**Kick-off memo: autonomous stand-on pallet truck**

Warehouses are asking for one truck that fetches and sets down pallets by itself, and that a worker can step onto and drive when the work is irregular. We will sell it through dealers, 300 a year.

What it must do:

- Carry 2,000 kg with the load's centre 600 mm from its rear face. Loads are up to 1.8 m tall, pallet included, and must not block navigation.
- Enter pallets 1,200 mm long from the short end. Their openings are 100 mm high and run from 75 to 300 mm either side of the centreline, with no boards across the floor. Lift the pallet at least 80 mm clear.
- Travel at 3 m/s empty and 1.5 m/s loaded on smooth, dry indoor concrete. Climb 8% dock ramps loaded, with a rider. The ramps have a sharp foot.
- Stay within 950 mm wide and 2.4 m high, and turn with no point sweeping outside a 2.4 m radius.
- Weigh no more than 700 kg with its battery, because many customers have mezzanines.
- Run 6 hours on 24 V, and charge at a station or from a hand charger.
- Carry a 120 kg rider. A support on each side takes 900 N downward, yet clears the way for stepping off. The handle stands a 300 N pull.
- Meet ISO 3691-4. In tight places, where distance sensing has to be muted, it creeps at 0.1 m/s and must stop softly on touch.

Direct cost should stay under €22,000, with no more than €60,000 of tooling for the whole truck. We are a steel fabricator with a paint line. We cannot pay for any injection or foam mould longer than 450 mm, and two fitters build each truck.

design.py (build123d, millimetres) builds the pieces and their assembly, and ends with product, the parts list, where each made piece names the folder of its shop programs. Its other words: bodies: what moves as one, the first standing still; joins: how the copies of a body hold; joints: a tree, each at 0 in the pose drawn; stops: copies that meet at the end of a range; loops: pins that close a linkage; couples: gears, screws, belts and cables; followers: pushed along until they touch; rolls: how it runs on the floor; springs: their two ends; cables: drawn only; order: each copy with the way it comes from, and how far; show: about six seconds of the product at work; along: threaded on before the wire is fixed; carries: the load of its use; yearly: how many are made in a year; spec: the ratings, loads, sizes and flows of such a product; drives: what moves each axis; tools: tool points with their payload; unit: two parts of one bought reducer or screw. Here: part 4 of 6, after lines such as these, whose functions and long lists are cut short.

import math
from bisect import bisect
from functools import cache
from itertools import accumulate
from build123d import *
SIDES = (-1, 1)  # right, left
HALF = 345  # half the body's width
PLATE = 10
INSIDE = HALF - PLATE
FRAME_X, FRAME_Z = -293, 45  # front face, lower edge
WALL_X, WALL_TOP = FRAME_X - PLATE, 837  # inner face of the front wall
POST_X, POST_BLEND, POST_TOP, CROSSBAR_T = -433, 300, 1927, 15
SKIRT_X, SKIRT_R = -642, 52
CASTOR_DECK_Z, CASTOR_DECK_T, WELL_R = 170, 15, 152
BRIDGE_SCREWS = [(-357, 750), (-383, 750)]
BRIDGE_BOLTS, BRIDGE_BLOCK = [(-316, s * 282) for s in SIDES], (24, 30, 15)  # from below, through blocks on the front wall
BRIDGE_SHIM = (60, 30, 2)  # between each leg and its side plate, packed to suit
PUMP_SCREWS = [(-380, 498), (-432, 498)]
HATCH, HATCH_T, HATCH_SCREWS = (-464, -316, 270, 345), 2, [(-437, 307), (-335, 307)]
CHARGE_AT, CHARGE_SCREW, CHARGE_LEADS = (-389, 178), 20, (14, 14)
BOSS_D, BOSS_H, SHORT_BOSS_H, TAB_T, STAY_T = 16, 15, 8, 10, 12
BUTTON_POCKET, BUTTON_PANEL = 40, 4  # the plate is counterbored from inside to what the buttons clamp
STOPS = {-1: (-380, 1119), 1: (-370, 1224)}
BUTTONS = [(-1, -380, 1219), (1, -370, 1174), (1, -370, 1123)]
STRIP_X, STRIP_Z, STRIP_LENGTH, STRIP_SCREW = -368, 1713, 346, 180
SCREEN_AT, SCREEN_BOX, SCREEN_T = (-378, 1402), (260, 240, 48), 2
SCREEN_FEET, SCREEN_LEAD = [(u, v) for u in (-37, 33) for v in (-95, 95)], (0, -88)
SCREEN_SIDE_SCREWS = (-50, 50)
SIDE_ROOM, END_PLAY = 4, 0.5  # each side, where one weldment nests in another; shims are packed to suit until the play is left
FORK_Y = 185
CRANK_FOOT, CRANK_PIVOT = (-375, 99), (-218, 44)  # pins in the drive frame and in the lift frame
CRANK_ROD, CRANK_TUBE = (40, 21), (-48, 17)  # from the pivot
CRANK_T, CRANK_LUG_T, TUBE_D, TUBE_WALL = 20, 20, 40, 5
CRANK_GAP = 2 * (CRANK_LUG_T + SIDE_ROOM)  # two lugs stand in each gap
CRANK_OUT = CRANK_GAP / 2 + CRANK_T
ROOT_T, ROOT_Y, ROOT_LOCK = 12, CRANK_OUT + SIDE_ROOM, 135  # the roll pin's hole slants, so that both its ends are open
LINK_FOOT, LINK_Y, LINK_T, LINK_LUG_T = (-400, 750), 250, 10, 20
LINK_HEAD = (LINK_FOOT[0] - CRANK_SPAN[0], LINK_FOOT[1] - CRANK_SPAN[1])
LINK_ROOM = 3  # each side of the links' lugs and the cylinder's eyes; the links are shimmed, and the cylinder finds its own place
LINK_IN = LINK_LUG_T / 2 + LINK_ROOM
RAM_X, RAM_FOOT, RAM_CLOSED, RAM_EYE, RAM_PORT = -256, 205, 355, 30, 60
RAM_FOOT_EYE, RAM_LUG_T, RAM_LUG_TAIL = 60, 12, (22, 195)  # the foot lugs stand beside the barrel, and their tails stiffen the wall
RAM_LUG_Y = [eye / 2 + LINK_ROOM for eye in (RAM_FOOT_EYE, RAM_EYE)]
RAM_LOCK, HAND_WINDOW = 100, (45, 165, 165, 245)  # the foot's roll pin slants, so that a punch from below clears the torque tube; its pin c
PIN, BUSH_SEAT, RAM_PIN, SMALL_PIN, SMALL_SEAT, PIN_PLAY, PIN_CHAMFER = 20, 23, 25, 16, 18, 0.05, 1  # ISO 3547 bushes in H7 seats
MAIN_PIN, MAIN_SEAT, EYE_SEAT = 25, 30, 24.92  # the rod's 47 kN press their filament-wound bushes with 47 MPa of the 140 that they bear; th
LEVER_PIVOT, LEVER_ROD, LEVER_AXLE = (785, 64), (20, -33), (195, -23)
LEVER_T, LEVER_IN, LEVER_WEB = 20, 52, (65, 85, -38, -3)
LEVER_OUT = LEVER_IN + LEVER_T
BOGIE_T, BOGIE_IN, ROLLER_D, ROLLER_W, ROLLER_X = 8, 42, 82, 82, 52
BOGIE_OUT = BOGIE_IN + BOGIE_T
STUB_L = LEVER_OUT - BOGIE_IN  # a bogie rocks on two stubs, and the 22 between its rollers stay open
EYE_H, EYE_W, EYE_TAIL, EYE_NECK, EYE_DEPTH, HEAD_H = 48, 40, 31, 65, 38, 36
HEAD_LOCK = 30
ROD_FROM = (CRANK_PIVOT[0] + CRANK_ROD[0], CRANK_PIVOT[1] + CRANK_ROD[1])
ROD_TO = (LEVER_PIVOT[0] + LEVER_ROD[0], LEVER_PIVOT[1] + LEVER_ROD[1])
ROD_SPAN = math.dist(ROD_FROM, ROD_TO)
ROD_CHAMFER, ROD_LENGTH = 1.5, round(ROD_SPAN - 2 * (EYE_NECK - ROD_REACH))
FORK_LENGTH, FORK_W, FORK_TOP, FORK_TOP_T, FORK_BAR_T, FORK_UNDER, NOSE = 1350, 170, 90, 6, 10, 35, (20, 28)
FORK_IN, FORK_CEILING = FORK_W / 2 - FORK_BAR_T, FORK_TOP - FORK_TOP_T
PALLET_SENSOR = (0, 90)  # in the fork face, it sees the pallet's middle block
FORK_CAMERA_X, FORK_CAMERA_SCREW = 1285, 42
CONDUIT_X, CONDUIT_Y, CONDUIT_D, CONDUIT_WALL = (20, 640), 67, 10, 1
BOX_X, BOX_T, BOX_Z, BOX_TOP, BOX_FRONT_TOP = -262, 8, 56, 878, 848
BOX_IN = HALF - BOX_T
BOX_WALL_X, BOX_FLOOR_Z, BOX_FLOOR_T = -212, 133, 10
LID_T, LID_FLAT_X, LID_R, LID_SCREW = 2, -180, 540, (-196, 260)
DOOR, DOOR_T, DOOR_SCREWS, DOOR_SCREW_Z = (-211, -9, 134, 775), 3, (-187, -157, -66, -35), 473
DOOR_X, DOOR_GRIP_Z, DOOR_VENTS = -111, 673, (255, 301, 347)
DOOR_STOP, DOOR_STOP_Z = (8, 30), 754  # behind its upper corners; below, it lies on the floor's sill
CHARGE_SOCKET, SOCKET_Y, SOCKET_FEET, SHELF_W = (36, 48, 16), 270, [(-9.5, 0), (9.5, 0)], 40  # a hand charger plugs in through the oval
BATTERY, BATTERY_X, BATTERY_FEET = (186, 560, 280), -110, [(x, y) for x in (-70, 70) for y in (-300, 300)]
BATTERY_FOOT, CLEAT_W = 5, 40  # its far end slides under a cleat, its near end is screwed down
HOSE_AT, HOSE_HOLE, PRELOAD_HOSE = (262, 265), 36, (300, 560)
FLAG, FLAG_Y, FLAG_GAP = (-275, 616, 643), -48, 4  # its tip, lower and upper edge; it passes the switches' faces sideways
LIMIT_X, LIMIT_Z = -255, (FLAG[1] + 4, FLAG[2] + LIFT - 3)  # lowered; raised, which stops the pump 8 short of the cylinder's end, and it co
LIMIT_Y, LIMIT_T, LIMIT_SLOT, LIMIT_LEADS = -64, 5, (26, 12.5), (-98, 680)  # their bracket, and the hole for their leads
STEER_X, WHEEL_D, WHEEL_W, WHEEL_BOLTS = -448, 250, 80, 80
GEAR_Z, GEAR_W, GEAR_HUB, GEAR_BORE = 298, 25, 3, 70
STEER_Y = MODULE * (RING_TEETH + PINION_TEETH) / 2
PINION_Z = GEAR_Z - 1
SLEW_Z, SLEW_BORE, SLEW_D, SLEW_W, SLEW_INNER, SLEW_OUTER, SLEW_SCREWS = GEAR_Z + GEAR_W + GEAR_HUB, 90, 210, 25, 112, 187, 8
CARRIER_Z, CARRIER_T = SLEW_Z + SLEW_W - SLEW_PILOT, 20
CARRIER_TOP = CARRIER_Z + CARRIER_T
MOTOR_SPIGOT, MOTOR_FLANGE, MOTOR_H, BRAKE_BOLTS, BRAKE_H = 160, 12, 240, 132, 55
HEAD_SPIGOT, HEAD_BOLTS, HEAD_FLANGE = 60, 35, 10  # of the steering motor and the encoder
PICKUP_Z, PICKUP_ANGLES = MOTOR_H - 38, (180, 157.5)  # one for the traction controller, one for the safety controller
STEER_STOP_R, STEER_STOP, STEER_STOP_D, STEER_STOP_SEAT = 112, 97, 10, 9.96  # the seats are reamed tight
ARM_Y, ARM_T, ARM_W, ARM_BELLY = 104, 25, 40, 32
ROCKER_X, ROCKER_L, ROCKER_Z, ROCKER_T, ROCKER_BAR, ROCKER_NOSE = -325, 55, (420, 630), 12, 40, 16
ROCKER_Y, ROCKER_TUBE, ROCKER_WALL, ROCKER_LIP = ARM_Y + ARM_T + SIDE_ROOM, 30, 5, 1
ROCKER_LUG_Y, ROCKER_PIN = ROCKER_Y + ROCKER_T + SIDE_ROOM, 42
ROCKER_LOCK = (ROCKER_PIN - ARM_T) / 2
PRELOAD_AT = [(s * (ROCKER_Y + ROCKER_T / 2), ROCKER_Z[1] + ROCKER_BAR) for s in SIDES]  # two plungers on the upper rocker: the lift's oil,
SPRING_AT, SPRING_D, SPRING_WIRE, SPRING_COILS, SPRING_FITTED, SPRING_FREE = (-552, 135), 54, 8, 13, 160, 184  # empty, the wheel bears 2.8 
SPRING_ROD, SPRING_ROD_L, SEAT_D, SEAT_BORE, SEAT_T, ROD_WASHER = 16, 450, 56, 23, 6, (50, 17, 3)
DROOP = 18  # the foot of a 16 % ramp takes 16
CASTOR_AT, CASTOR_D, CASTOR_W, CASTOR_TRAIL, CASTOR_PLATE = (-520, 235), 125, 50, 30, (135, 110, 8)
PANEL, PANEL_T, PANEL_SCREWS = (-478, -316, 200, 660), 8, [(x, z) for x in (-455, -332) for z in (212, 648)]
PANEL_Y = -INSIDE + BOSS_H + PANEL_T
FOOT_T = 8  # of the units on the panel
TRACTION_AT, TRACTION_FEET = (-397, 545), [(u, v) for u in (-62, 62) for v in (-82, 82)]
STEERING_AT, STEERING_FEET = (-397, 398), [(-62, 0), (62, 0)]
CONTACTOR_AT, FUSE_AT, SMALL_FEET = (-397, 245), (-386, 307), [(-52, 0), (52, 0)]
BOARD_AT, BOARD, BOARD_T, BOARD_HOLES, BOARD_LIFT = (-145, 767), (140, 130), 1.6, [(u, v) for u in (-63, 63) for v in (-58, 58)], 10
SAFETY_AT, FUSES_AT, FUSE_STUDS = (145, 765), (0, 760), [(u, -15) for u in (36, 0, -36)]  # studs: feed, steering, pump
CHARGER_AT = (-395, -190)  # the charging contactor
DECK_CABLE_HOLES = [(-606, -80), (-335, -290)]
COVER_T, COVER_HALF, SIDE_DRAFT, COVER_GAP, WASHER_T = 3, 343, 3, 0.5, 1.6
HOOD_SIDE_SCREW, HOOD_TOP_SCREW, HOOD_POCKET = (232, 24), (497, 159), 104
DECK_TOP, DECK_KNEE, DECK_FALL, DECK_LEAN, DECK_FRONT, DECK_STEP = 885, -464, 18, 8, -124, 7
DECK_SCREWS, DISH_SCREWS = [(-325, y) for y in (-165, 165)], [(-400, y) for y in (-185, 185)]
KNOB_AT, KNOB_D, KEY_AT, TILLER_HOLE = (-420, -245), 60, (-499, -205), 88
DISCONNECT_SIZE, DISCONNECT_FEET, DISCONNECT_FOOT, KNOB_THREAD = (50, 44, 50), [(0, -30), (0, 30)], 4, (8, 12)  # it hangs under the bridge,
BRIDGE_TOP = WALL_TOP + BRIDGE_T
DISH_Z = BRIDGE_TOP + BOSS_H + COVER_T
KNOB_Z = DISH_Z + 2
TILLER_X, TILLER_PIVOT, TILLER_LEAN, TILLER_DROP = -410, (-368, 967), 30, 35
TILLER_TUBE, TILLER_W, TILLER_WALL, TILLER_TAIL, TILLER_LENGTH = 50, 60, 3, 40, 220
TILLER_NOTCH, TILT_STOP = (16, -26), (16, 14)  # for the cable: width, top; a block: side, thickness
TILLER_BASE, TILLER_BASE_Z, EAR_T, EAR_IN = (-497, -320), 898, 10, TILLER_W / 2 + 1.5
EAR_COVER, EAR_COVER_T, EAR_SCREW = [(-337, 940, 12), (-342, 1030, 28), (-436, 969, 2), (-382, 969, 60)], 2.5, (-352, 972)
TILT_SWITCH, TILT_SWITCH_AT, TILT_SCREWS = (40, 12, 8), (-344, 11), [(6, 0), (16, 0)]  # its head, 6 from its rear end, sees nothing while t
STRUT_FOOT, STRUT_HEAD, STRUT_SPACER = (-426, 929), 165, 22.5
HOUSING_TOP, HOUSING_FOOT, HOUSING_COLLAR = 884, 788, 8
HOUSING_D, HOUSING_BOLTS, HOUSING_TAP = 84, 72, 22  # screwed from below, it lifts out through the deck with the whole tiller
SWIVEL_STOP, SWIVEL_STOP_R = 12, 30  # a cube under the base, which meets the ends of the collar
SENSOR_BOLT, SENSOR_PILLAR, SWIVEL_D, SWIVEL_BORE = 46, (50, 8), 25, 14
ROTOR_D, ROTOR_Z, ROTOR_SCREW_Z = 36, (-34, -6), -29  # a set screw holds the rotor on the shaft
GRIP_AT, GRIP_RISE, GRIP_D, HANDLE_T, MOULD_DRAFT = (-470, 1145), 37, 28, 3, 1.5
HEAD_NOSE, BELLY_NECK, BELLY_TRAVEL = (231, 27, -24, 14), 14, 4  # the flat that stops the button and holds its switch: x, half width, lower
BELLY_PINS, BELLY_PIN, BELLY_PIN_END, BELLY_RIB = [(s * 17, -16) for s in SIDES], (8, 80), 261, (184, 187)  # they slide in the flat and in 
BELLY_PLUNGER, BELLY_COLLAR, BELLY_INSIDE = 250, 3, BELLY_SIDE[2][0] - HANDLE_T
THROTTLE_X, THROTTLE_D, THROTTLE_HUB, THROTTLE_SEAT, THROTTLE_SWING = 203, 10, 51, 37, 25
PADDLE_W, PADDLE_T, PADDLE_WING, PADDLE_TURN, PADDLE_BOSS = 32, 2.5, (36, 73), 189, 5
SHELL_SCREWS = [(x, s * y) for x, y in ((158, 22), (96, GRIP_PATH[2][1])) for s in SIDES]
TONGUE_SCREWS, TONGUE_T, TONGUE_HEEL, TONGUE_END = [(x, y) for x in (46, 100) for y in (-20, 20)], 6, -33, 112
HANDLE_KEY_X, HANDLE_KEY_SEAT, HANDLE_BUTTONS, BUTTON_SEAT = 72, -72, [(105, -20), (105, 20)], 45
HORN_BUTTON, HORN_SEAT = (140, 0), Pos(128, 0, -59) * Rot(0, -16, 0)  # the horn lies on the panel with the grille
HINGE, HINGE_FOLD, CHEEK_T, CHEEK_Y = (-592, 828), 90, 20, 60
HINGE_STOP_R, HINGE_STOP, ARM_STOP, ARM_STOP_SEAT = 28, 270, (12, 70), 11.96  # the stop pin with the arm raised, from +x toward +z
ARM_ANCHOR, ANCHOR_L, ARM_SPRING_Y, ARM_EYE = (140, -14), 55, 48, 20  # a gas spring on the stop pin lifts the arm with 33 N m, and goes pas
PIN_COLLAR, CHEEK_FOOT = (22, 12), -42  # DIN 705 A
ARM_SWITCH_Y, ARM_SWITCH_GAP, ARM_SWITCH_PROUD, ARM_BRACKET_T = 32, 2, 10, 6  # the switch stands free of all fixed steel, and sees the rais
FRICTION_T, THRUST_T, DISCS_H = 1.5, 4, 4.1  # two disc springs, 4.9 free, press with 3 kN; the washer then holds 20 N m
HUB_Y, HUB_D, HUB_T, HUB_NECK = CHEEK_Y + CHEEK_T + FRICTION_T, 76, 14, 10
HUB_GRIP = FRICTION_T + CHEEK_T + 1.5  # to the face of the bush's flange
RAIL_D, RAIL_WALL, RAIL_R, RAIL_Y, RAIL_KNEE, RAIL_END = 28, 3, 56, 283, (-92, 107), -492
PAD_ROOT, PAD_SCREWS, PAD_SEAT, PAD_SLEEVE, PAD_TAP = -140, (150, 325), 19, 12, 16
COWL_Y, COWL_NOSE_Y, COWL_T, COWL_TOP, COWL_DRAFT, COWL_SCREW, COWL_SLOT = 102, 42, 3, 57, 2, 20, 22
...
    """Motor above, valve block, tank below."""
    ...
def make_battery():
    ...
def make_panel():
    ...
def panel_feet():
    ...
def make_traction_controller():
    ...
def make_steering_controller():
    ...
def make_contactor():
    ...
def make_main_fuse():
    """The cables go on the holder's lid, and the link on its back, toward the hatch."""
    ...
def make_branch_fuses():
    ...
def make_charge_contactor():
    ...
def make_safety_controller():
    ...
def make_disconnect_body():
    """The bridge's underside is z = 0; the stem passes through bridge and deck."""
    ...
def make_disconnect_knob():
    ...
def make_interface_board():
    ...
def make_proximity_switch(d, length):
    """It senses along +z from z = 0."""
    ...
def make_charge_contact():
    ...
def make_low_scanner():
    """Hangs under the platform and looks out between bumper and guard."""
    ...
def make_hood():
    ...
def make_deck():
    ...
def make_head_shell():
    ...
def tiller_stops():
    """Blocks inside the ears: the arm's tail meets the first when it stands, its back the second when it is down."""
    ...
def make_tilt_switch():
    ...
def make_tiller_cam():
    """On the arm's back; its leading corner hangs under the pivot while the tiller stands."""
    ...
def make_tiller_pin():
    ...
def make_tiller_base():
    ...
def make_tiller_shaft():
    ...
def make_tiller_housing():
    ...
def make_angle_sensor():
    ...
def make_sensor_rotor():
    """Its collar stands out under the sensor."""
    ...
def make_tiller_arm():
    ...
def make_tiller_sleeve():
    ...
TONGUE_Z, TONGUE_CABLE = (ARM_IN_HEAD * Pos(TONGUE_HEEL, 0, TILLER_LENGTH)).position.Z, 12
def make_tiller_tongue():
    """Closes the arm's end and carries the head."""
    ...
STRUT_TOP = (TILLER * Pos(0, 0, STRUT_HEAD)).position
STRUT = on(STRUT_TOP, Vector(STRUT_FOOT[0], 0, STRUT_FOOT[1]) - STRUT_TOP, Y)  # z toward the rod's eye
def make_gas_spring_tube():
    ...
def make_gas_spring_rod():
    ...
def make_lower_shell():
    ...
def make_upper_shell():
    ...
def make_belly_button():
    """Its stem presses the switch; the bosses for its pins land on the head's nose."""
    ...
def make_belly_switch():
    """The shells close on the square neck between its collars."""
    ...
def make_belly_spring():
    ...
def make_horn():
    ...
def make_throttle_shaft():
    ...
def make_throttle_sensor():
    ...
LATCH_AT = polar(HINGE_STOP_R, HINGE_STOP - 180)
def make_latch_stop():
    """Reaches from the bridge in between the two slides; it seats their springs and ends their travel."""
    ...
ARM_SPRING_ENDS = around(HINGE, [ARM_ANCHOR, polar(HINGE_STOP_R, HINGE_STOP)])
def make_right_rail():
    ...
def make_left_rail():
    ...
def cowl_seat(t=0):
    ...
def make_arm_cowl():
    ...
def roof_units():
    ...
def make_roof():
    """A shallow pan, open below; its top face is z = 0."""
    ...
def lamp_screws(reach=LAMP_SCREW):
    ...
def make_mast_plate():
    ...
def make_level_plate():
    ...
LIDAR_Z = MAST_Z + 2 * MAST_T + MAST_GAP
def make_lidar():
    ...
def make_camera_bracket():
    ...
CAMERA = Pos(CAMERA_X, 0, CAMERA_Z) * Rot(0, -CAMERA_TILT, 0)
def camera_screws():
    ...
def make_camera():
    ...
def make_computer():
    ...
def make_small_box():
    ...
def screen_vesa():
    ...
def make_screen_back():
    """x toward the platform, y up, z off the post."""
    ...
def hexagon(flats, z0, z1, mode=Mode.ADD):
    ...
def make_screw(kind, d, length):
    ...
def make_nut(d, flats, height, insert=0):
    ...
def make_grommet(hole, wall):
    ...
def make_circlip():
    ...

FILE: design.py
@cache
def make_dowel(d, length):
    with BuildPart() as pin:
        turned((0, 0), (d / 2 - 0.4, 0), (d / 2, 0.8), (d / 2, length - 0.8), (d / 2 - 0.4, length), (0, length))
    return pin.part


@cache
def make_studding(d, length):
    with BuildPart() as rod:
        turned((0, 0), (d / 2, 0), (d / 2, 0.6 - length), (d / 2 - 0.6, -length), (0, -length))
    return rod.part


@cache
def make_washer(od, inner, height):
    return make_ring(od, inner, height)


@cache
def make_pillar(length, stud=0):
    """Hexagon standoff M6."""
    with BuildPart() as pillar:
        hexagon(10, 0, length)
        bores(6, [(0, 0)], length - 14, length)
        if stud:
            barrel(6, (0, 0, -stud), (0, 0, 0))
        else:
            bores(6, [(0, 0)], 0, 14)
    return pillar.part


# ---------------------------------------------------------------- where the copies lie; right comes before left

UNIT = Pos(STEER_X, 0, 0)
MOTOR = UNIT * Pos(0, 0, CARRIER_TOP)
ALONG_Y = Rot(90, 0, 0)
ROD_TILT = Rot(0, math.degrees(math.asin((ROD_FROM[1] - ROD_TO[1]) / ROD_SPAN)), 0)
BOGIE = around(LEVER_PIVOT, [LEVER_AXLE])[0]
ROLLERS = around(BOGIE, [(k * ROLLER_X, 0) for k in SIDES])
CRANK_TUBE_AT = around(CRANK_PIVOT, [CRANK_TUBE])[0]
RAM_ENDS = [(RAM_X, RAM_FOOT), (RAM_X, RAM_FOOT + RAM_CLOSED)]
FORKS = [s * FORK_Y for s in SIDES]
PAIRS = [(y, k) for y in FORKS for k in SIDES]  # both flanks of each fork
CHEEKS = CRANK_GAP / 2 + CRANK_T / 2
ROOF_AT = Pos(0, 0, ROOF_Z)
SCREEN = on((SCREEN_AT[0], HALF + BOSS_H, SCREEN_AT[1]), Y, -X)
SPRINGS = [Pos(SPRING_AT[0], s * SPRING_AT[1], 0) for s in SIDES]
FLIP = Rot(180, 0, 0)
POST_COVERS = [on((POST_COVER_X, s * INSIDE, POST_COVER_Z), -s * Y, X) for s in SIDES]
HUBS = [on((HINGE[0], s * HUB_Y, HINGE[1]), s * Y, Vector(polar(1, HINGE_STOP)[0], 0, polar(1, HINGE_STOP)[1]).cross(s * Y)) for s in SIDES]
HEAD_SHAFTS = [MOTOR * Pos(0, s * STEER_Y, 0) * Rot(0, 0, pinion_turn(s)) for s in SIDES]
PINIONS = [p * Pos(0, 0, PINION_Z - CARRIER_TOP) for p in HEAD_SHAFTS]
LAMP_FEET = [Pos(*at, ROOF_Z - ROOF_T) * Rot(0, 0, turn) for at, turn, _ in LAMPS]
LAMP_BODIES = [p * Pos(0, 0, -LAMP_DROP) * Rot(tilt, 0, 0) for p, (_, _, tilt) in zip(LAMP_FEET, LAMPS)]
STRIPS = [on((STRIP_X, s * HALF, STRIP_Z), s * Y, -s * X) for s in SIDES]
STOP_SEATS = [on((STOPS[s][0], s * HALF, STOPS[s][1]), s * Y, X) for s in SIDES]
BUTTON_SEATS = [on((x, s * HALF, z), s * Y, X) for s, x, z in BUTTONS]
KEY_SEATS = [Pos(*KEY_AT, DISH_Z), HANDLE * Pos(HANDLE_KEY_X, 0, HANDLE_KEY_SEAT) * FLIP]
SHELF = Pos(DOOR_X, SOCKET_Y, DOOR_GRIP_Z - CHARGE_SOCKET[2] / 2)
BOARD_SEAT = on((WALL_X, *BOARD_AT), -X, -Y)
FUSES = on((WALL_X, *FUSES_AT), -X, -Y)
CHARGER = Pos(*CHARGER_AT, CASTOR_DECK_Z + CASTOR_DECK_T)
PRELOADS = [on((WALL_X, *at), -X) for at in PRELOAD_AT]
SPRING_TOP = CARRIER_TOP + 2 * SEAT_T + SPRING_FITTED
SENSOR_Z = WALL_TOP - SENSOR_PILLAR[0]
SENSOR_FEET = around((TILLER_X, 0), bolt_circle(2 * SENSOR_BOLT, 2))

TILT_SEAT = Pos(*TILT_SWITCH_AT, TILLER_BASE_Z + PLATE)
BELLY = HANDLE * on((HEAD_NOSE[0], 0, 0), X, Y)
HORN = HANDLE * Pos(0, 0, HANDLE_T) * HORN_SEAT * Pos(5, 0, 0)
ARM_SPRINGS = [on((x0, s * ARM_SPRING_Y, z0), (x1 - x0, 0, z1 - z0), Y) for s in SIDES for (x0, z0), (x1, z1) in [ARM_SPRING_ENDS]]
LATCHES = [side_on(HINGE, 0) * side_on(LATCH_AT, s * LATCH_Y) * Rot(0, -COWL_DRAFT, 0) * on((0, 0, 0), s * Y, Z) for s in SIDES]
PALLET = on((-1, *PALLET_SENSOR), X)
ARM_SWITCHES = [on((HINGE[0] - PIN_COLLAR[0] / 2 - ARM_SWITCH_GAP, s * ARM_SWITCH_Y, HINGE[1] - HINGE_STOP_R), X, Y) for s in SIDES]
THROTTLE = HANDLE * Pos(THROTTLE_X, 0, 0) * ALONG_Y
CHARGE = on((CHARGE_AT[0], -HALF, CHARGE_AT[1]), -Y, X)
SCANNER = Pos(SCANNER_X, 0, TRAY_FLOOR_Z)
FORK_CAMERAS = [Pos(FORK_CAMERA_X, y, FORK_CEILING - BOSS_H) for y in FORKS]
RODS = [side_on(ROD_FROM, y) * ROD_TILT for y in FORKS]
ROD_HEADS = [side_on(ROD_TO, y) * ROD_TILT * Rot(0, 0, 180) for y in FORKS]


def on_panel(at):
    return on((at[0], PANEL_Y, at[1]), Y, -X)


def pads(way):
    return [on((HINGE[0] + PAD_ROOT, s * RAIL_Y, HINGE[1] + RAIL_KNEE[1]), way * s * Y, -X) for s in SIDES]


def spots(place, points, z=0, flip=False):
    """Copies at points of a place's plane z, pointing up its z or down."""
    return [place * Pos(x, y, z) * (FLIP if flip else Location()) for x, y in points]


def level(points, z, flip=False):
    return spots(Location(), points, z, flip)


def lateral(points, y, way):
    return [on((x, y, z), way * Y) for x, z in points]


def flanks(pin, y, way=1):
    """On that pin of each fork, y to either side of the fork's middle, pointing away from it or toward it."""
    return [on((pin[0], fork + k * y, pin[1]), way * k * Y) for fork, k in PAIRS]


def locks(pins, spots, length):
    """Roll pins through those cross holes of the pins; z is the way they come from."""
    return [p * Pos(0, -length / 2, z) * Rot(-90, 0, 0) for p in pins for z in spots]


places = {
    "Crank lug": [side_on(CRANK_FOOT, y + k * CRANK_LUG_T / 2) for y, k in PAIRS],
    "Frame link lug": [side_on(LINK_FOOT, s * LINK_Y) for s in SIDES],
    "Ram foot lug": [side_on(RAM_ENDS[0], s * (RAM_LUG_Y[0] + RAM_LUG_T / 2)) for s in SIDES],
    "Rocker lug": [Pos(ROCKER_X, s * (ROCKER_LUG_Y + ARM_T / 2), z) for z in ROCKER_Z for s in SIDES],
    "Post boss": [p * Pos(x, y) for p in POST_COVERS for x, y, boss in POST_CUPS if boss == BOSS_H],
    "Short boss": [p * Pos(x, y) for p in POST_COVERS for x, y, boss in POST_CUPS if boss == SHORT_BOSS_H],
    "Panel boss": lateral(PANEL_SCREWS, -INSIDE, 1),
    "Screen boss": lateral(around(SCREEN_AT, SCREEN_FEET), HALF + BOSS_H, -1),
    "Roof boss": level(ROOF_SCREWS, POST_TOP),
    "Hood tab": [hood_side_seat(s) * (Rot(0, 0, 180) if s > 0 else Location()) for s in SIDES],
    "Deck post": level(DECK_SCREWS, BRIDGE_TOP),
    "Deck boss": level(DISH_SCREWS, BRIDGE_TOP),
    "Bridge block": level(BRIDGE_BOLTS, WALL_TOP - BRIDGE_BLOCK[2]),
    "Bridge shim": [Pos(0, s * (INSIDE - BRIDGE_SHIM[2] / 2), 0) for s in SIDES],
    "Hood stay": [Pos(0, s * HOOD_TOP_SCREW[1], 0) for s in SIDES],
    "Arm cheek": [side_on(HINGE, s * (CHEEK_Y + CHEEK_T / 2)) for s in SIDES],
    "Side strap": [on((0, s * (HALF + STRAP_SHIM + STRAP_T / 2), STRAP_SCREW_Z), -Y, X) for s in SIDES],
    "End block": [Pos(0, -HALF, 0), Pos(0, HALF, END_BLOCK[2] + END_BLOCK[3]) * FLIP],
    "Strap shim": [p for s in SIDES for p in lateral([(x, STRAP_SCREW_Z) for x in SIDE_STRAP_SCREWS], s * HALF, s)],
    "Guard post": level(GUARD_POSTS, GUARD_Z + GUARD_T),
    "Guard rib": level([(GUARD_X + GUARD_T, s * GUARD_RIB_Y) for s in SIDES], GUARD_Z + GUARD_T + GUARD_RIB[1] / 2),
    "Lid tab": level([(LID_SCREW[0], s * LID_SCREW[1]) for s in SIDES], BOX_TOP - LID_T),
    "Door stop": [Pos(x, HALF - DOOR_T - DOOR_STOP[0] / 2, DOOR_STOP_Z) for x in (BOX_WALL_X + DOOR_STOP[0] / 2, -BOX_T - DOOR_STOP[0] / 2)],
    "Box web": [Pos(0, s * (RAM_LUG_Y[1] + RAM_LUG_T / 2), 0) for s in SIDES],
    "Battery cleat": [Pos(BATTERY_X, -BOX_IN, BOX_FLOOR_Z + BOX_FLOOR_T + BATTERY_FOOT + 0.5)],
    "Fork top": [Pos(0, y, FORK_CEILING) for y in FORKS],
    "Fork bar": [Pos(0, y + k * (FORK_IN + FORK_BAR_T / 2), 0) for y, k in PAIRS],
    "Fork nose": [Pos(FORK_LENGTH - NOSE[0], y, FORK_TOP) for y in FORKS],
    "Conduit": [on((CONDUIT_X[0], s * (FORK_Y - CONDUIT_Y), FORK_CEILING - CONDUIT_D / 2), X) for s in SIDES],
    "Camera boss": [p * Pos(0, k * FORK_CAMERA_SCREW) for p in FORK_CAMERAS for k in SIDES],
    "Fork camera": FORK_CAMERAS,
    "Root lug": [side_on(CRANK_PIVOT, y + k * (ROOT_Y + ROOT_T / 2)) for y, k in PAIRS],
    "Lift link lug": [side_on(LINK_HEAD, s * LINK_Y) for s in SIDES],
    "Ram head lug": [side_on(RAM_ENDS[1], s * (RAM_LUG_Y[1] + RAM_LUG_T / 2)) for s in SIDES],
    "Crank cheek": [side_on(CRANK_PIVOT, y + k * CHEEKS) for y, k in PAIRS],
    "Crank bush": [p for pair in zip(flanks(CRANK_PIVOT, CRANK_OUT), flanks(ROD_FROM, CRANK_OUT)) for p in pair],
    "Crank foot bush": flanks(CRANK_FOOT, CRANK_OUT),
    "Pivot shim": flanks(CRANK_PIVOT, ROOT_Y, -1),
    "Foot shim": flanks(CRANK_FOOT, CRANK_LUG_T),
    "Eye shim": flanks(ROD_FROM, EYE_W / 2),
    "Upper link": [side_on(LINK_FOOT, s * LINK_Y + k * (LINK_IN + LINK_T / 2)) for s in SIDES for k in SIDES],
    "Link bush": [on((x, s * (LINK_Y - LINK_LUG_T / 2), z), -s * Y) for x, z in (LINK_FOOT, LINK_HEAD) for s in SIDES],
    "Link shim": [on((x, s * LINK_Y + k * LINK_LUG_T / 2, z), k * Y) for x, z in (LINK_FOOT, LINK_HEAD) for s in SIDES for k in SIDES],
    "Rod eye": RODS,
    "Rod head": ROD_HEADS,
    "Pull rod": [p * Pos((ROD_SPAN - ROD_LENGTH) / 2, 0, 0) * Rot(0, 90, 0) for p in RODS],
    "Jam nut": [p * Pos(EYE_NECK, 0, 0) * Rot(0, 90, 0) * Rot(0, 0, 30) for p in ROD_HEADS],
    "Lever cheek": [side_on(LEVER_PIVOT, y + k * (LEVER_IN + LEVER_T / 2)) for y, k in PAIRS],
    "Lever web": [side_on(LEVER_PIVOT, y) for y in FORKS],
    "Lever bush": [p for pair in zip(flanks(LEVER_PIVOT, LEVER_OUT), flanks(ROD_TO, LEVER_OUT)) for p in pair],
    "Lever shim": flanks(LEVER_PIVOT, FORK_IN, -1),
    "Bogie bush": flanks(BOGIE, BOGIE_OUT),
    "Bogie shim": flanks(BOGIE, LEVER_IN, -1),
    "Bogie plate": [side_on(BOGIE, y + k * (BOGIE_IN + BOGIE_T / 2)) for y, k in PAIRS],
    "Crank foot pin": [side_on(CRANK_FOOT, y) * ALONG_Y * Rot(0, 0, 90) for y in FORKS],
    "Crank pivot pin": [side_on(CRANK_PIVOT, y) * ALONG_Y * Rot(0, 0, ROOT_LOCK + 90) for y in FORKS],
    "Link pin": [side_on(at, s * LINK_Y) * ALONG_Y for at in (LINK_FOOT, LINK_HEAD) for s in SIDES],
    "Ram foot pin": [side_on(RAM_ENDS[0], 0) * ALONG_Y * Rot(0, 0, RAM_LOCK + 90)],
    "Ram head pin": [side_on(RAM_ENDS[1], 0) * ALONG_Y],
    "Lever shaft": [on((LEVER_PIVOT[0], s * FORK_Y, LEVER_PIVOT[1]), s * Y, s * X) for s in SIDES],
    "Rod eye pin": [p * ALONG_Y for p in RODS],
    "Rod head pin": [p * Rot(-90, 0, 0) for p in ROD_HEADS],
    "Bogie stub": [on((BOGIE[0], y + k * (LEVER_OUT - STUB_L / 2), BOGIE[1]), k * Y, k * X) for y, k in PAIRS],
    "Roller axle": [side_on(at, y) * ALONG_Y for y in FORKS for at in ROLLERS],
    "Roller": [side_on(at, y) * ALONG_Y for y in FORKS for at in ROLLERS],
    "Roller bearing inner": [on((x, y + k * (ROLLER_W / 2 - 14), z), k * Y) for y in FORKS for x, z in ROLLERS for k in SIDES],
    "Roller shim": [on((x, y + k * ROLLER_W / 2, z), k * Y) for y in FORKS for x, z in ROLLERS for k in SIDES],
    "Guide arm": [Pos(ROCKER_X - ROCKER_L, s * (ARM_Y + ARM_T / 2), CARRIER_TOP) for s in SIDES],
    "Rocker link": [Pos(ROCKER_X, s * (ROCKER_Y + ROCKER_T / 2), z) for z in ROCKER_Z for s in SIDES],
    "Rocker tube": [on((ROCKER_X, -ROCKER_Y, z), Y) for z in ROCKER_Z],
    "Rocker bush": [on((x, s * y, z), way * s * Y) for z in ROCKER_Z for s in SIDES for x, y, way in ((ROCKER_X, ROCKER_Y + ROCKER_T + ROCKER_LIP, 1), (ROCKER_X - ROCKER_L, ROCKER_Y - ROCKER_LIP, -1))],
    "Rocker shim": [on((x, s * y, z), way * s * Y) for x, y, way in ((ROCKER_X, ROCKER_LUG_Y, -1), (ROCKER_X - ROCKER_L, ARM_Y + ARM_T, 1)) for z in ROCKER_Z for s in SIDES],
    "Rocker pin": [on((ROCKER_X, s * (ROCKER_LUG_Y + ARM_T / 2 - ROCKER_LOCK), z), s * Y, -s * X) for z in ROCKER_Z for s in SIDES]
                  + [on((ROCKER_X - ROCKER_L, s * (ARM_Y + ARM_T / 2 + ROCKER_LOCK), z), -s * Y, s * Z) for z in ROCKER_Z for s in SIDES],
    "Preload barrel": PRELOADS,
    "Preload plunger": PRELOADS,
    "Pinion": PINIONS,
    "Pinion key": PINIONS,
    "Pinion washer": [p * FLIP for p in PINIONS],
    "Steering stop": spots(UNIT, steer_stop_spots(), CARRIER_TOP - 40) + spots(UNIT, [(-STEER_STOP_R, 0)], GEAR_Z + 2),
    "Motor bearing inner": [MOTOR * Pos(0, 0, z) for z in (-2, MOTOR_H - 30)],
    "Speed pickup": [MOTOR * on((0, 0, PICKUP_Z), (*polar(1, angle), 0)) for angle in PICKUP_ANGLES],
    "Output bearing": [UNIT * AXLE * Pos(0, 0, 18)],
    "Layshaft bearing": [UNIT * LAYSHAFT * Pos(0, 0, z) for z in (205, 243)],
    "Spring": [p * Pos(0, 0, CARRIER_TOP + SEAT_T) for p in SPRINGS],
    "Spring seat": [p * Pos(0, 0, CARRIER_TOP) for p in SPRINGS] + [p * Pos(0, 0, SPRING_TOP) * FLIP for p in SPRINGS],
    "Spring rod": [p * Pos(0, 0, CASTOR_DECK_Z - 20 + SPRING_ROD_L) for p in SPRINGS],
    "Rod nut": [p * Pos(0, 0, CASTOR_DECK_Z + CASTOR_DECK_T) for p in SPRINGS] + [p * Pos(0, 0, CASTOR_DECK_Z) * FLIP for p in SPRINGS],
    "Rod washer": [p * Pos(0, 0, z) for z in (CARRIER_Z - DROOP - ROD_WASHER[2], SPRING_TOP) for p in SPRINGS],
    "Collar nut": [p * Pos(0, 0, CARRIER_Z - DROOP - ROD_WASHER[2]) * FLIP for p in SPRINGS],
    "Spring nut": [p * Pos(0, 0, SPRING_TOP + ROD_WASHER[2]) for p in SPRINGS],
    "Castor plate": [Pos(CASTOR_AT[0], s * CASTOR_AT[1], 0) for s in SIDES],
    "Castor wheel": [Pos(CASTOR_AT[0] + CASTOR_TRAIL, s * CASTOR_AT[1], CASTOR_D / 2) * ALONG_Y for s in SIDES],
    "Board spacer": spots(BOARD_SEAT, BOARD_HOLES),
    "Limit switch": lateral([(LIMIT_X, z) for z in LIMIT_Z], FLAG_Y - FLAG_GAP, 1),
    "Limit switch nut": [p for y, way in ((LIMIT_Y - LIMIT_T, -1), (LIMIT_Y, 1)) for p in lateral([(LIMIT_X, z) for z in LIMIT_Z], y, way)],
    "Post cover": POST_COVERS,
    "Shell block": [Pos(x, y, ROOF_Z) * Rot(0, 0, 180 * (x < SHELL_X)) for x, y in roof_block_spots()],
    "Tiller ear": [Pos(0, s * (EAR_IN + EAR_T / 2), 0) for s in SIDES],
    "Ear cover": [Pos(0, s * (EAR_IN + EAR_T + EAR_COVER_T / 2), 0) for s in SIDES],
    "Sensor pillar": level(SENSOR_FEET, WALL_TOP, True),
    "Tiller stop": [p * Pos(0, s * (EAR_IN - TILT_STOP[1] / 2), 0) * ALONG_Y for p in tiller_stops() for s in SIDES],
    "Swivel stop": [Pos(TILLER_X + SWIVEL_STOP_R, 0, TILLER_BASE_Z - SWIVEL_STOP / 2)],
    "Tiller bearing inner": [Pos(TILLER_X, 0, HOUSING_TOP - 12), Pos(TILLER_X, 0, HOUSING_FOOT + 12) * FLIP],
    "Tiller bush": [on((TILLER_PIVOT[0], s * (TILLER_W / 2 + 1), TILLER_PIVOT[1]), s * Y) for s in SIDES],
    "Strut spacer": [on((x, s * y, z), s * Y) for (x, z), y in (((STRUT_TOP.X, STRUT_TOP.Z), 4.3), (STRUT_FOOT, 8.8)) for s in SIDES],
    "Paddle": [THROTTLE * Rot(0, 0, PADDLE_TURN) * turn * Pos(0, 0, THROTTLE_HUB) for turn in (FLIP, Location())],
    "Lift button": spots(HANDLE, HANDLE_BUTTONS, BUTTON_SEAT),
    "Lift button nut": spots(HANDLE, HANDLE_BUTTONS, BUTTON_SEAT - HANDLE_T, True),
    "Horn button": spots(HANDLE, [HORN_BUTTON], BUTTON_SEAT),
    "Horn button nut": spots(HANDLE, [HORN_BUTTON], BUTTON_SEAT - HANDLE_T, True),
    "Belly pin": [HANDLE * on((BELLY_PIN_END, y, z), -X) for y, z in BELLY_PINS],
    "Belly clip": [HANDLE * on((BELLY_RIB[0] - 0.15, y, z), -X) for y, z in BELLY_PINS],
    "Arm hub": HUBS,
    "Arm stop": [p * Pos(0, HINGE_STOP_R, HUB_T - ARM_STOP[1]) for p in HUBS],
    "Arm anchor": [p for s in SIDES for p in lateral(ARM_SPRING_ENDS[:1], s * (CHEEK_Y + CHEEK_T), -s)],
    "Latch slide": LATCHES,
    "Latch bolt": [p * Pos(0, 0, LATCH_BOLT_Y - LATCH_Y) for p in LATCHES],
    "Latch spring": [p * Pos(0, 0, LATCH_STOP_Y - LATCH_Y) for p in LATCHES],
    "Arm spring tube": ARM_SPRINGS,
    "Arm spring rod": ARM_SPRINGS,
    "Pin collar": [on((x, s * (ARM_SPRING_Y - ARM_EYE / 2 - 0.2), z), -s * Y, -Z) for x, z in ARM_SPRING_ENDS for s in SIDES],
    "Arm bracket": [p * Pos(0, 0, -ARM_SWITCH_PROUD - ARM_BRACKET_T / 2) * Rot(0, 180 * (s < 0), 0) for s, p in zip(SIDES, ARM_SWITCHES)],
    "Arm switch": ARM_SWITCHES,
    "Arm switch nut": [p * FLIP * Pos(0, 0, ARM_SWITCH_PROUD + ARM_BRACKET_T) for p in ARM_SWITCHES],
    **{name: [p * FLIP * Pos(0, 0, z) for p in HUBS]
       for name, z in (("Friction washer", 0), ("Arm bush", HUB_GRIP), ("Thrust washer", HUB_GRIP), ("Disc spring", HUB_GRIP + THRUST_T), ("Arm nut", HUB_GRIP + THRUST_T + DISCS_H))},
    "Pad sleeve": [p * Pos(u, 0, -PAD_SEAT) for p in pads(1) for u in PAD_SCREWS],
    "Pad washer": [p * Pos(u, 0, PAD_SEAT) for pair in zip(pads(-1), pads(1)) for p in pair for u in PAD_SCREWS],
    "Inner pad": pads(-1),
    "Outer pad": pads(1),
    "Mast pillar": spots(Pos(SHELL_X, 0, 0), MAST_POSTS, ROOF_Z),
    "Level pillar": spots(Pos(SHELL_X, 0, 0), LEVEL_POSTS, MAST_Z + MAST_T),
    "Lamp bracket": LAMP_FEET,
    "Lamp body": LAMP_BODIES,
    "Lamp lens": LAMP_BODIES,
    "Strip body": STRIPS,
    "Strip lens": STRIPS,
    "Stop body": STOP_SEATS,
    "Stop head": STOP_SEATS,
    "Stop nut": [p * FLIP * Pos(0, 0, BUTTON_PANEL) for p in STOP_SEATS],
    "Stop contacts": STOP_SEATS,
    "Button": BUTTON_SEATS,
    "Button cap": BUTTON_SEATS,
    "Button nut": [p * FLIP * Pos(0, 0, BUTTON_PANEL) for p in BUTTON_SEATS],
    "Button contacts": BUTTON_SEATS,
    "Key switch": KEY_SEATS,
    "Hood side washer": [hood_side_seat(s) * Pos(0, 0, COVER_T) for s in SIDES],
    "Hood top washer": [hood_top_seat(s) for s in SIDES],
    "Deck washer": level(DECK_SCREWS, DECK_TOP) + level(DISH_SCREWS, DISH_Z),
    "Post cover washer": [p * Pos(x, y, boss + POST_COVER_T) for p in POST_COVERS for x, y, boss in POST_CUPS],
    "Lift entry": [on((BOX_WALL_X, 0, 0), X, Y)],
    "Drive entry": [on((FRAME_X, 0, 0), X, Y)],
    "Tube plug": [on((CRANK_TUBE_AT[0], s * (FORK_Y + CRANK_OUT), CRANK_TUBE_AT[1]), s * Y) for s in SIDES],
    "Key switch nut": [p * FLIP * Pos(0, 0, t) for p, t in zip(KEY_SEATS, (COVER_T, HANDLE_T))],
}
places |= {
    "Castor fork": places["Castor plate"],
    "Roller bearing outer": places["Roller bearing inner"],
    "Motor bearing outer": places["Motor bearing inner"],
    "Tiller bearing outer": places["Tiller bearing inner"],
}
ROLL_PINS = {  # ISO 8752: diameter, length, places
    "Crank foot roll pin": (6, 36, locks(places["Crank foot pin"], [s * CRANK_LUG_T / 2 for s in SIDES], 36)),
    "Crank pivot roll pin": (6, 36, locks(places["Crank pivot pin"], [s * (ROOT_Y + ROOT_T / 2) for s in SIDES], 36)),
    "Ram roll pin": (6, 36, [p for end, y in zip(("foot", "head"), RAM_LUG_Y) for p in locks(places[f"Ram {end} pin"], [y + RAM_LUG_T / 2], 36)]),
    "Lever roll pin": (5, 35, locks(places["Lever shaft"], [FORK_IN + FORK_BAR_T / 2], 35)),
    "Stub roll pin": (5, 35, locks(places["Bogie stub"], [(STUB_L - LEVER_T) / 2], 35)),
    "Link roll pin": (5, 30, locks(places["Link pin"], [s * (LINK_IN + LINK_T / 2) for s in SIDES], 30)),
    "Head roll pin": (5, 35, locks(places["Rod head pin"], [HEAD_LOCK], 35)),
    "Bogie roll pin": (4, 30, locks(places["Roller axle"], [s * (BOGIE_IN + BOGIE_T / 2) for s in SIDES], 30)),
    "Rocker roll pin": (4, 30, locks(places["Rocker pin"], [ROCKER_LOCK], 30)),
    "Latch roll pin": (LATCH_PIN, 30, locks(LATCHES, [0], 30)),
}
SHIMS = {  # DIN 988: outside, bore and the pack as drawn, in one piece
    "Pivot shim": (35, MAIN_PIN, SIDE_ROOM - END_PLAY),
    "Foot shim": (28, PIN, SIDE_ROOM - END_PLAY),
    "Link shim": (28, PIN, LINK_ROOM - END_PLAY),
    "Eye shim": (35, MAIN_PIN, (CRANK_GAP - EYE_W) / 2 - END_PLAY),
    "Lever shim": (35, MAIN_PIN, FORK_IN - LEVER_OUT - END_PLAY),
    "Bogie shim": (28, PIN, LEVER_IN - BOGIE_OUT - END_PLAY),
    "Rocker shim": (22, SMALL_PIN, SIDE_ROOM - ROCKER_LIP - END_PLAY),
}

GROMMETS = {  # hole, wall, the piece that it sits in, places on the wall's face
    "Tongue grommet": (12, TONGUE_T, "Tiller tongue", [TILLER * Pos(TONGUE_CABLE, 0, TILLER_LENGTH + TONGUE_T)]),
    "Screen grommet": (20, SCREEN_T, "Screen back", spots(SCREEN, [(-SCREEN_LEAD[0], SCREEN_LEAD[1])], SCREEN_T)),
    "Post grommet": (20, PLATE, "Left side plate", lateral(around(SCREEN_AT, [SCREEN_LEAD]), HALF, 1)),
    "Mast grommet": (24, MAST_T, "Mast plate", level([(SHELL_X, 0)], MAST_Z + MAST_T)),
    "Lead grommet": (10, ROOF_T, "Roof", level([*lamp_screws(44), CAMERA_LEAD], ROOF_Z)),
    "Roof grommet": (36, ROOF_T, "Roof", level([(ROOF_CABLE[0], s * ROOF_CABLE[1]) for s in SIDES], ROOF_Z)),
    "Deck grommet": (20, CASTOR_DECK_T, "Castor deck", level(DECK_CABLE_HOLES, CASTOR_DECK_Z + CASTOR_DECK_T)),
    "Skirt grommet": (18, PLATE, "Skirt", [on((SKIRT_X + PLATE, *TRAY_CABLE), X)]),
    "Hose grommet": (HOSE_HOLE, PLATE, "Front wall", [on((FRAME_X, *HOSE_AT), X)]),
    "Wall grommet": (16, PLATE, "Front wall", [on((FRAME_X, *at), X) for at in (LIMIT_LEADS, PRELOAD_HOSE)]),
}
SCREWS = {  # standard, diameter, length, places; those in metal threads go in with medium threadlocker
    "Castor screw": ("ISO4762", 10, 20, level(castor_bolts(), CASTOR_DECK_Z - CASTOR_PLATE[2], True)),
    "Bridge screw": ("ISO10642", 10, 25, [p for s in SIDES for p in lateral(BRIDGE_SCREWS, s * HALF, s)]),
    "Bridge bolt": ("ISO4762", 10, 25, [p * FLIP for p in places["Bridge block"]]),
    "Pump screw": ("ISO10642", 10, 25, lateral(PUMP_SCREWS, HALF, 1)),
    "Hatch screw": ("ISO7380", 5, 10, lateral(HATCH_SCREWS, -HALF - HATCH_T, -1)),
    "End block screw": ("ISO7380", 5, 10, [p for s in SIDES for p in lateral(end_block_screws(), s * (HALF + END_BLOCK_T), s)]),
    "Contact screw": ("ISO4762", 5, 12, spots(CHARGE, [(s * CHARGE_SCREW, 0) for s in SIDES], 6)),
    "Tray screw": ("ISO4762", 10, 20, [on((SKIRT_X - TRAY_FRONT_T, y, z), -X) for y, z in TRAY_BOLTS]),
    "Strap screw": ("ISO7380", 6, 16, [p * Pos(0, 0, STRAP_SHIM + STRAP_T) for p in places["Strap shim"]] + [on((TRAY_X - STRAP_T, y, STRAP_SCREW_Z), -X) for y in REAR_STRAP_SCREWS]),
    "Guard top screw": ("ISO10642", 8, 20, level(GUARD_POSTS, TRAY_FLOOR_Z + TRAY_T)),
    "Scanner screw": ("ISO4762", 6, 12, spots(SCANNER, SCANNER_FEET, -6, True)),
    "Battery screw": ("ISO4762", 8, 16, level(battery_screws(), BOX_FLOOR_Z + BOX_FLOOR_T + BATTERY_FOOT)),
    "Lid screw": ("ISO7380", 6, 10, [p * Pos(0, 0, LID_T) for p in places["Lid tab"]]),
    "Door screw": ("ISO7380", 5, 10, lateral([(x, DOOR_SCREW_Z) for x in DOOR_SCREWS], HALF, 1)),
    "Socket screw": ("ISO4762", 3, 25, spots(SHELF, SOCKET_FEET, CHARGE_SOCKET[2])),
    "Fork camera screw": ("ISO4762", 6, 16, [p * Pos(0, 0, -4) * FLIP for p in places["Camera boss"]]),
    "Slew outer screw": ("ISO4762", 8, 30, spots(UNIT, bolt_circle(SLEW_OUTER, SLEW_SCREWS), SLEW_Z + 9, True)),
    "Slew inner screw": ("ISO10642", 8, 45, spots(UNIT, bolt_circle(SLEW_INNER, SLEW_SCREWS), GEAR_Z, True)),
    "Gearbox screw": ("ISO4762", 10, 30, spots(UNIT, gearbox_bolts(), GEARBOX_TOP, True)),
    "Wheel screw": ("ISO4762", 12, 25, spots(UNIT * AXLE, bolt_circle(WHEEL_BOLTS, 5), -16, True)),
    "Motor screw": ("ISO4762", 8, 25, spots(MOTOR, bolt_circle(SLEW_OUTER, 4, 22.5), MOTOR_FLANGE)),
    "Brake screw": ("ISO4762", 6, 65, spots(MOTOR, bolt_circle(BRAKE_BOLTS, 3), MOTOR_H + BRAKE_H)),
    "Head screw": ("ISO4762", 6, 20, spots(MOTOR, head_bolts(-1) + head_bolts(1), HEAD_FLANGE)),
    "Pinion screw": ("ISO4762", 6, 16, [p * FLIP * Pos(0, 0, 2) for p in PINIONS]),
    "Panel screw": ("ISO4762", 6, 20, lateral(PANEL_SCREWS, PANEL_Y, 1)),
    "Unit screw": ("ISO4762", 5, 16, lateral(panel_feet(), PANEL_Y + FOOT_T, 1)),
    "Wall unit screw": ("ISO4762", 5, 16, [on((WALL_X - FOOT_T, y, z), -X) for y, z in wall_feet()]),
    "Charger screw": ("ISO4762", 5, 16, spots(CHARGER, SMALL_FEET, FOOT_T)),
    "Board screw": ("ISO4762", 4, 20, spots(BOARD_SEAT, BOARD_HOLES, BOARD_LIFT + BOARD_T)),
    "Hood side screw": ("ISO7380", 8, 14, [p * Pos(0, 0, WASHER_T) for p in places["Hood side washer"]]),
    "Hood top screw": ("ISO7380", 6, 12, [p * Pos(0, 0, WASHER_T) for p in places["Hood top washer"]]),
    "Deck screw": ("ISO7380", 6, 12, [p * Pos(0, 0, WASHER_T) for p in places["Deck washer"]]),
    "Post cover screw": ("ISO7380", 6, 10, [p * Pos(0, 0, WASHER_T) for p in places["Post cover washer"]]),
    "Housing screw": ("ISO4762", 6, 25, level(around((TILLER_X, 0), bolt_circle(HOUSING_BOLTS, 4, 45)), WALL_TOP, True)),
    "Disconnect screw": ("ISO4762", 5, 12, level(around(KNOB_AT, DISCONNECT_FEET), WALL_TOP - DISCONNECT_FOOT, True)),
    "Rotor screw": ("ISO4026", 4, 5, [on((TILLER_X - SWIVEL_D / 2 - 5, 0, SENSOR_Z + ROTOR_SCREW_Z), -X)]),
    "Sensor screw": ("ISO4762", 6, 16, level(SENSOR_FEET, SENSOR_Z - 6, True)),
    "Ear screw": ("ISO7380", 4, 10, [p for s in SIDES for p in lateral([EAR_SCREW], s * (EAR_IN + EAR_T + EAR_COVER_T), s)]),
    "Tilt switch screw": ("ISO4762", 3, 16, spots(TILT_SEAT, TILT_SCREWS, TILT_SWITCH[2])),
    "Collar screw": ("ISO4026", 6, 5, [p * on((PIN_COLLAR[0] / 2, 0, PIN_COLLAR[1] / 2), X) for p in places["Pin collar"]]),
    "Tongue screw": ("ISO4762", 6, 10, spots(HANDLE, TONGUE_SCREWS, TONGUE_Z - HANDLE_T, True)),
    "Grip screw": ("TAPPING", 4.2, 13, spots(HANDLE, SHELL_SCREWS, -HANDLE_T, True)),
    "Pad screw": ("ISO7380", 6, 12, [p * Pos(0, 0, WASHER_T) for p in places["Pad washer"]]),
    "Cowl screw": ("ISO7380", 5, 12, [p * cowl_seat() for p in places["Arm cheek"]]),
    "Roof screw": ("ISO4762", 6, 12, level(ROOF_SCREWS, ROOF_Z)),
    "Shell screw": ("TAPPING", 4.2, 16, level(roof_block_spots(), ROOF_Z - ROOF_T, True)),
    "Pillar screw": ("ISO4762", 6, 12, spots(Pos(SHELL_X, 0, 0), MAST_POSTS, ROOF_Z - ROOF_T, True)),
    "Mast screw": ("ISO4762", 6, 16, spots(Pos(SHELL_X, 0, 0), MAST_POSTS, MAST_Z + MAST_T)),
    "Level screw": ("ISO4762", 6, 16, spots(Pos(SHELL_X, 0, 0), LEVEL_POSTS, LIDAR_Z)),
    "Lidar screw": ("ISO4762", 5, 16, spots(Pos(SHELL_X, 0, 0), bolt_circle(2 * LIDAR_BOLT, 4), LIDAR_Z - MAST_T, True)),
    "Lamp screw": ("ISO4762", 6, 12, level(lamp_screws(), ROOF_Z)),
    "Roof unit screw": ("ISO4762", 4, 8, level(roof_units(), ROOF_Z + 4)),
    "Bracket screw": ("ISO7380", 4, 6, level(CAMERA_SCREWS, ROOF_Z + BRACKET_T)),
    "Camera screw": ("ISO7380", 4, 8, [p for s in SIDES for p in lateral(camera_screws(), s * (CAMERA_W / 2 + BRACKET_T), s)]),
    "Strip screw": ("ISO7380", 5, 10, [p * Pos(0, k * STRIP_SCREW, 3) for p in STRIPS for k in SIDES]),
    "Screen foot screw": ("ISO4762", 6, 20, lateral(around(SCREEN_AT, SCREEN_FEET), INSIDE, -1)),
    "VESA screw": ("ISO7380", 4, 10, spots(SCREEN, screen_vesa(), 0, True)),
    "Screen cover screw": ("TAPPING", 4.2, 9.5, [SCREEN * on((s * SCREEN_BOX[0] / 2, v, 22), s * X) for s in SIDES for v in SCREEN_SIDE_SCREWS]),
}
places |= {name: entry[-1] for name, entry in (ROLL_PINS | GROMMETS | SCREWS).items()}


def screws(name):
    return [place * make_screw(*SCREWS[name][:3]) for place in places[name]]


def roll_pins(name):
    d, length, where = ROLL_PINS[name]
    return [place * make_washer(d, 0.6 * d, length) for place in where]


def grommets(name):
    return [place * make_grommet(*GROMMETS[name][:2]) for place in places[name]]


def laid_out(name, piece):
    return [place * piece for place in places[name]]


if __name__ == "__main__":
    assembly = Compound(children=[
        Pos(0, -HALF, 0) * make_right_side_plate(),  # Right side plate-1
        Pos(0, HALF, 0) * make_left_side_plate(),  # Left side plate-1
        Pos(WALL_X, 0, 0) * make_front_wall(),  # Front wall-1
        Pos(0, LIMIT_Y, 0) * make_switch_bracket(),  # Switch bracket-1
        Pos(0, 0, FRAME_Z) * make_skirt(),  # Skirt-1
        Pos(0, 0, CASTOR_DECK_Z) * make_castor_deck(),  # Castor deck-1
        Pos(0, 0, POST_TOP - CROSSBAR_T) * make_crossbar(),  # Crossbar-1
        Pos(0, -HALF, 0) * make_hatch(),  # Hatch-1
        Pos(0, 0, BRIDGE_TOP) * make_bridge(),  # Bridge-1
        Pos(0, 0, TRAY_Z) * make_tray_rim(),  # Tray rim-1
        Pos(0, 0, TRAY_FLOOR_Z) * make_tray_floor(),  # Tray floor-1
        Pos(SKIRT_X, 0, 0) * make_tray_front(),  # Tray front-1
        Pos(0, 0, TRAY_FLOOR_Z + TRAY_T) * make_mat(),  # Mat-1
        Pos(0, 0, BUMPER_Z) * make_bumper_flange(),  # Bumper flange-1
        Pos(0, 0, BUMPER_Z - BUMPER_H) * make_edge_rail(),  # Edge rail-1
        on((TRAY_X - STRAP_T / 2, 0, STRAP_SCREW_Z), -X, -Y) * make_rear_strap(),  # Rear strap-1
        Pos(0, 0, BUMPER_Z) * make_safety_edge(),  # Safety edge-1
        Pos(0, 0, GUARD_Z) * make_guard_rim(),  # Guard rim-1
        Pos(0, 0, GUARD_Z) * make_guard_plate(),  # Guard plate-1
        SCANNER * make_low_scanner(),  # Low scanner-1
        CHARGE * make_charge_contact(),  # Charge contact-1
        Pos(0, -HALF, 0) * make_right_box_side(),  # Right box side-1
        Pos(0, HALF, 0) * make_left_box_side(),  # Left box side-1
        Pos(0, 0, 0) * make_fork_face(),  # Fork face-1
        Pos(BOX_WALL_X, 0, 0) * make_box_wall(),  # Box wall-1
        Pos(0, FLAG_Y, 0) * make_lift_flag(),  # Lift flag-1
        PALLET * make_proximity_switch(18, 50),  # Pallet sensor-1
        on((-BOX_T, *PALLET_SENSOR), -X) * make_nut(18, 24, 4),  # Pallet sensor nut-1
        Pos(0, 0, BOX_FLOOR_Z) * make_box_floor(),  # Box floor-1
        Pos(0, 0, 0) * make_battery_lid(),  # Battery lid-1
        Pos(0, HALF, 0) * make_battery_door(),  # Battery door-1
        Pos(0, HALF - DOOR_T, 0) * make_door_bar(),  # Door bar-1
        SHELF * make_socket_shelf(),  # Socket shelf-1
        SHELF * make_charge_socket(),  # Charge socket-1
        Pos(BATTERY_X, 0, BOX_FLOOR_Z + BOX_FLOOR_T) * make_battery(),  # Battery-1
        on((CRANK_TUBE_AT[0], -FORK_Y - CRANK_OUT, CRANK_TUBE_AT[1]), Y) * make_torque_tube(),  # Torque tube-1
        side_on(RAM_ENDS[0], 0) * make_cylinder_barrel(),  # Cylinder barrel-1
        side_on(RAM_ENDS[0], 0) * make_cylinder_ram(),  # Cylinder ram-1
        Pos(*PUMP_AT) * make_power_pack(),  # Power pack-1
        UNIT * Pos(0, 0, CARRIER_Z) * make_drive_plate(),  # Drive plate-1
        UNIT * Pos(0, 0, GEAR_Z) * make_ring_gear(),  # Ring gear-1
        UNIT * Pos(0, 0, SLEW_Z) * make_slew_outer(),  # Slew outer ring-1
        UNIT * Pos(0, 0, SLEW_Z) * make_slew_inner(),  # Slew inner ring-1
        UNIT * make_gearbox_case(),  # Gearbox case-1
        UNIT * make_gearbox_input(),  # Gearbox input-1
        UNIT * LAYSHAFT * make_gearbox_layshaft(),  # Gearbox layshaft-1
        UNIT * AXLE * make_gearbox_output(),  # Gearbox output-1
        UNIT * AXLE * make_drive_wheel(),  # Drive wheel-1
        MOTOR * make_motor_housing(),  # Motor housing-1
        MOTOR * make_motor_stator(),  # Motor stator-1
        MOTOR * make_motor_rotor(),  # Motor rotor-1
        MOTOR * Pos(0, 0, MOTOR_H) * make_brake_body(),  # Brake body-1
        MOTOR * Pos(0, 0, MOTOR_H) * make_brake_disc(),  # Brake disc-1
        MOTOR * Pos(0, -STEER_Y, 0) * make_steering_encoder(),  # Steering encoder-1
        HEAD_SHAFTS[0] * make_head_shaft(),  # Encoder shaft-1
        MOTOR * Pos(0, STEER_Y, 0) * make_steering_motor(),  # Steering motor-1
        HEAD_SHAFTS[1] * make_head_shaft(),  # Steering shaft-1
        Pos(0, PANEL_Y, 0) * make_panel(),  # Panel-1
        on_panel(TRACTION_AT) * make_traction_controller(),  # Traction controller-1
        on_panel(STEERING_AT) * make_steering_controller(),  # Steering controller-1
        on_panel(CONTACTOR_AT) * make_contactor(),  # Contactor-1
        on_panel(FUSE_AT) * make_main_fuse(),  # Main fuse-1
        on((WALL_X, *SAFETY_AT), -X, -Y) * make_safety_controller(),  # Safety controller-1
        FUSES * make_branch_fuses(),  # Branch fuses-1
        CHARGER * make_charge_contactor(),  # Charge contactor-1
        BOARD_SEAT * Pos(0, 0, BOARD_LIFT) * make_interface_board(),  # Interface board-1
        HOOD.location * make_hood(),  # Hood-1
        HOOD.location * make_deck(),  # Deck-1
        Pos(*KNOB_AT, WALL_TOP) * make_disconnect_body(),  # Disconnect body-1
        Pos(*KNOB_AT, KNOB_Z) * make_disconnect_knob(),  # Disconnect knob-1
        Pos(TILLER_X, 0, BRIDGE_TOP) * make_tiller_housing(),  # Tiller housing-1
        Pos(TILLER_X, 0, HOUSING_TOP) * make_tiller_shaft(),  # Tiller shaft-1
        Pos(TILLER_X, 0, HOUSING_FOOT - 0.05) * FLIP * make_circlip(),  # Shaft clip-1
        Pos(TILLER_X, 0, SENSOR_Z) * make_angle_sensor(),  # Angle sensor-1
        Pos(TILLER_X, 0, SENSOR_Z) * make_sensor_rotor(),  # Angle sensor rotor-1
        Pos(TILLER_X, 0, TILLER_BASE_Z) * make_tiller_base(),  # Tiller base-1
        TILT_SEAT * make_tilt_switch(),  # Tilt switch-1
        TILLER * make_tiller_arm(),  # Tiller arm-1
        TILLER * Pos(0, TILT_SWITCH_AT[1], 0) * make_tiller_cam(),  # Tiller cam-1
        on((TILLER_PIVOT[0], -TILLER_W / 2, TILLER_PIVOT[1]), Y) * make_tiller_sleeve(),  # Tiller sleeve-1
        TILLER * make_tiller_tongue(),  # Tiller tongue-1
        side_on(TILLER_PIVOT, 0) * ALONG_Y * make_tiller_pin(),  # Tiller pin-1
        STRUT * make_gas_spring_tube(),  # Gas spring tube-1
        STRUT * make_gas_spring_rod(),  # Gas spring rod-1
        on(STRUT_TOP - Y * 30, Y) * make_dowel(8, 60),  # Strut head pin-1
        on((STRUT_FOOT[0], -40, STRUT_FOOT[1]), Y) * make_dowel(8, 80),  # Strut foot pin-1
        HANDLE * make_lower_shell(),  # Lower shell-1
        HANDLE * make_upper_shell(),  # Upper shell-1
        HANDLE * make_belly_button(),  # Belly button-1
        BELLY * make_belly_switch(),  # Belly switch-1
        BELLY * Pos(0, 0, -1) * make_dowel(5, BELLY_PLUNGER - HEAD_NOSE[0] + 1),  # Belly plunger-1
        BELLY * Pos(0, 0, BELLY_COLLAR) * make_belly_spring(),  # Belly spring-1
        HORN * make_horn(),  # Horn-1
        THROTTLE * make_throttle_shaft(),  # Throttle shaft-1
        THROTTLE * Pos(0, 0, -THROTTLE_SEAT) * make_throttle_sensor(),  # Throttle sensor-1
        THROTTLE * Pos(0, 0, 2.1 - THROTTLE_SEAT) * make_washer(16, THROTTLE_D + 0.05, 11.8),  # Throttle rotor-1
        side_on(HINGE, 0) * make_right_rail(),  # Right rail-1
        side_on(HINGE, 0) * make_left_rail(),  # Left rail-1
        side_on(HINGE, 0) * make_arm_cowl(),  # Arm cowl-1
        side_on(HINGE, 0) * make_latch_stop(),  # Latch stop-1
        ROOF_AT * make_roof(),  # Roof-1
        ROOF_AT * Pos(SHELL_X, 0, 0) * make_head_shell(),  # Head shell-1
        Pos(SHELL_X, 0, MAST_Z) * make_mast_plate(),  # Mast plate-1
        Pos(SHELL_X, 0, LIDAR_Z - MAST_T) * make_level_plate(),  # Level plate-1
        Pos(SHELL_X, 0, LIDAR_Z) * make_lidar(),  # Navigation scanner-1
        ROOF_AT * make_camera_bracket(),  # Camera bracket-1
        CAMERA * make_camera(),  # Depth camera-1
        Pos(*COMPUTER_AT, ROOF_Z) * make_computer(),  # Computer-1
        Pos(*CONVERTER_AT, ROOF_Z) * make_small_box(),  # Converter-1
        Pos(*RADIO_AT, ROOF_Z) * make_small_box(),  # Radio-1
        Pos(*SPEAKER_AT, ROOF_Z) * make_small_box(),  # Speaker-1
        SCREEN * make_screen_back(),  # Screen back-1
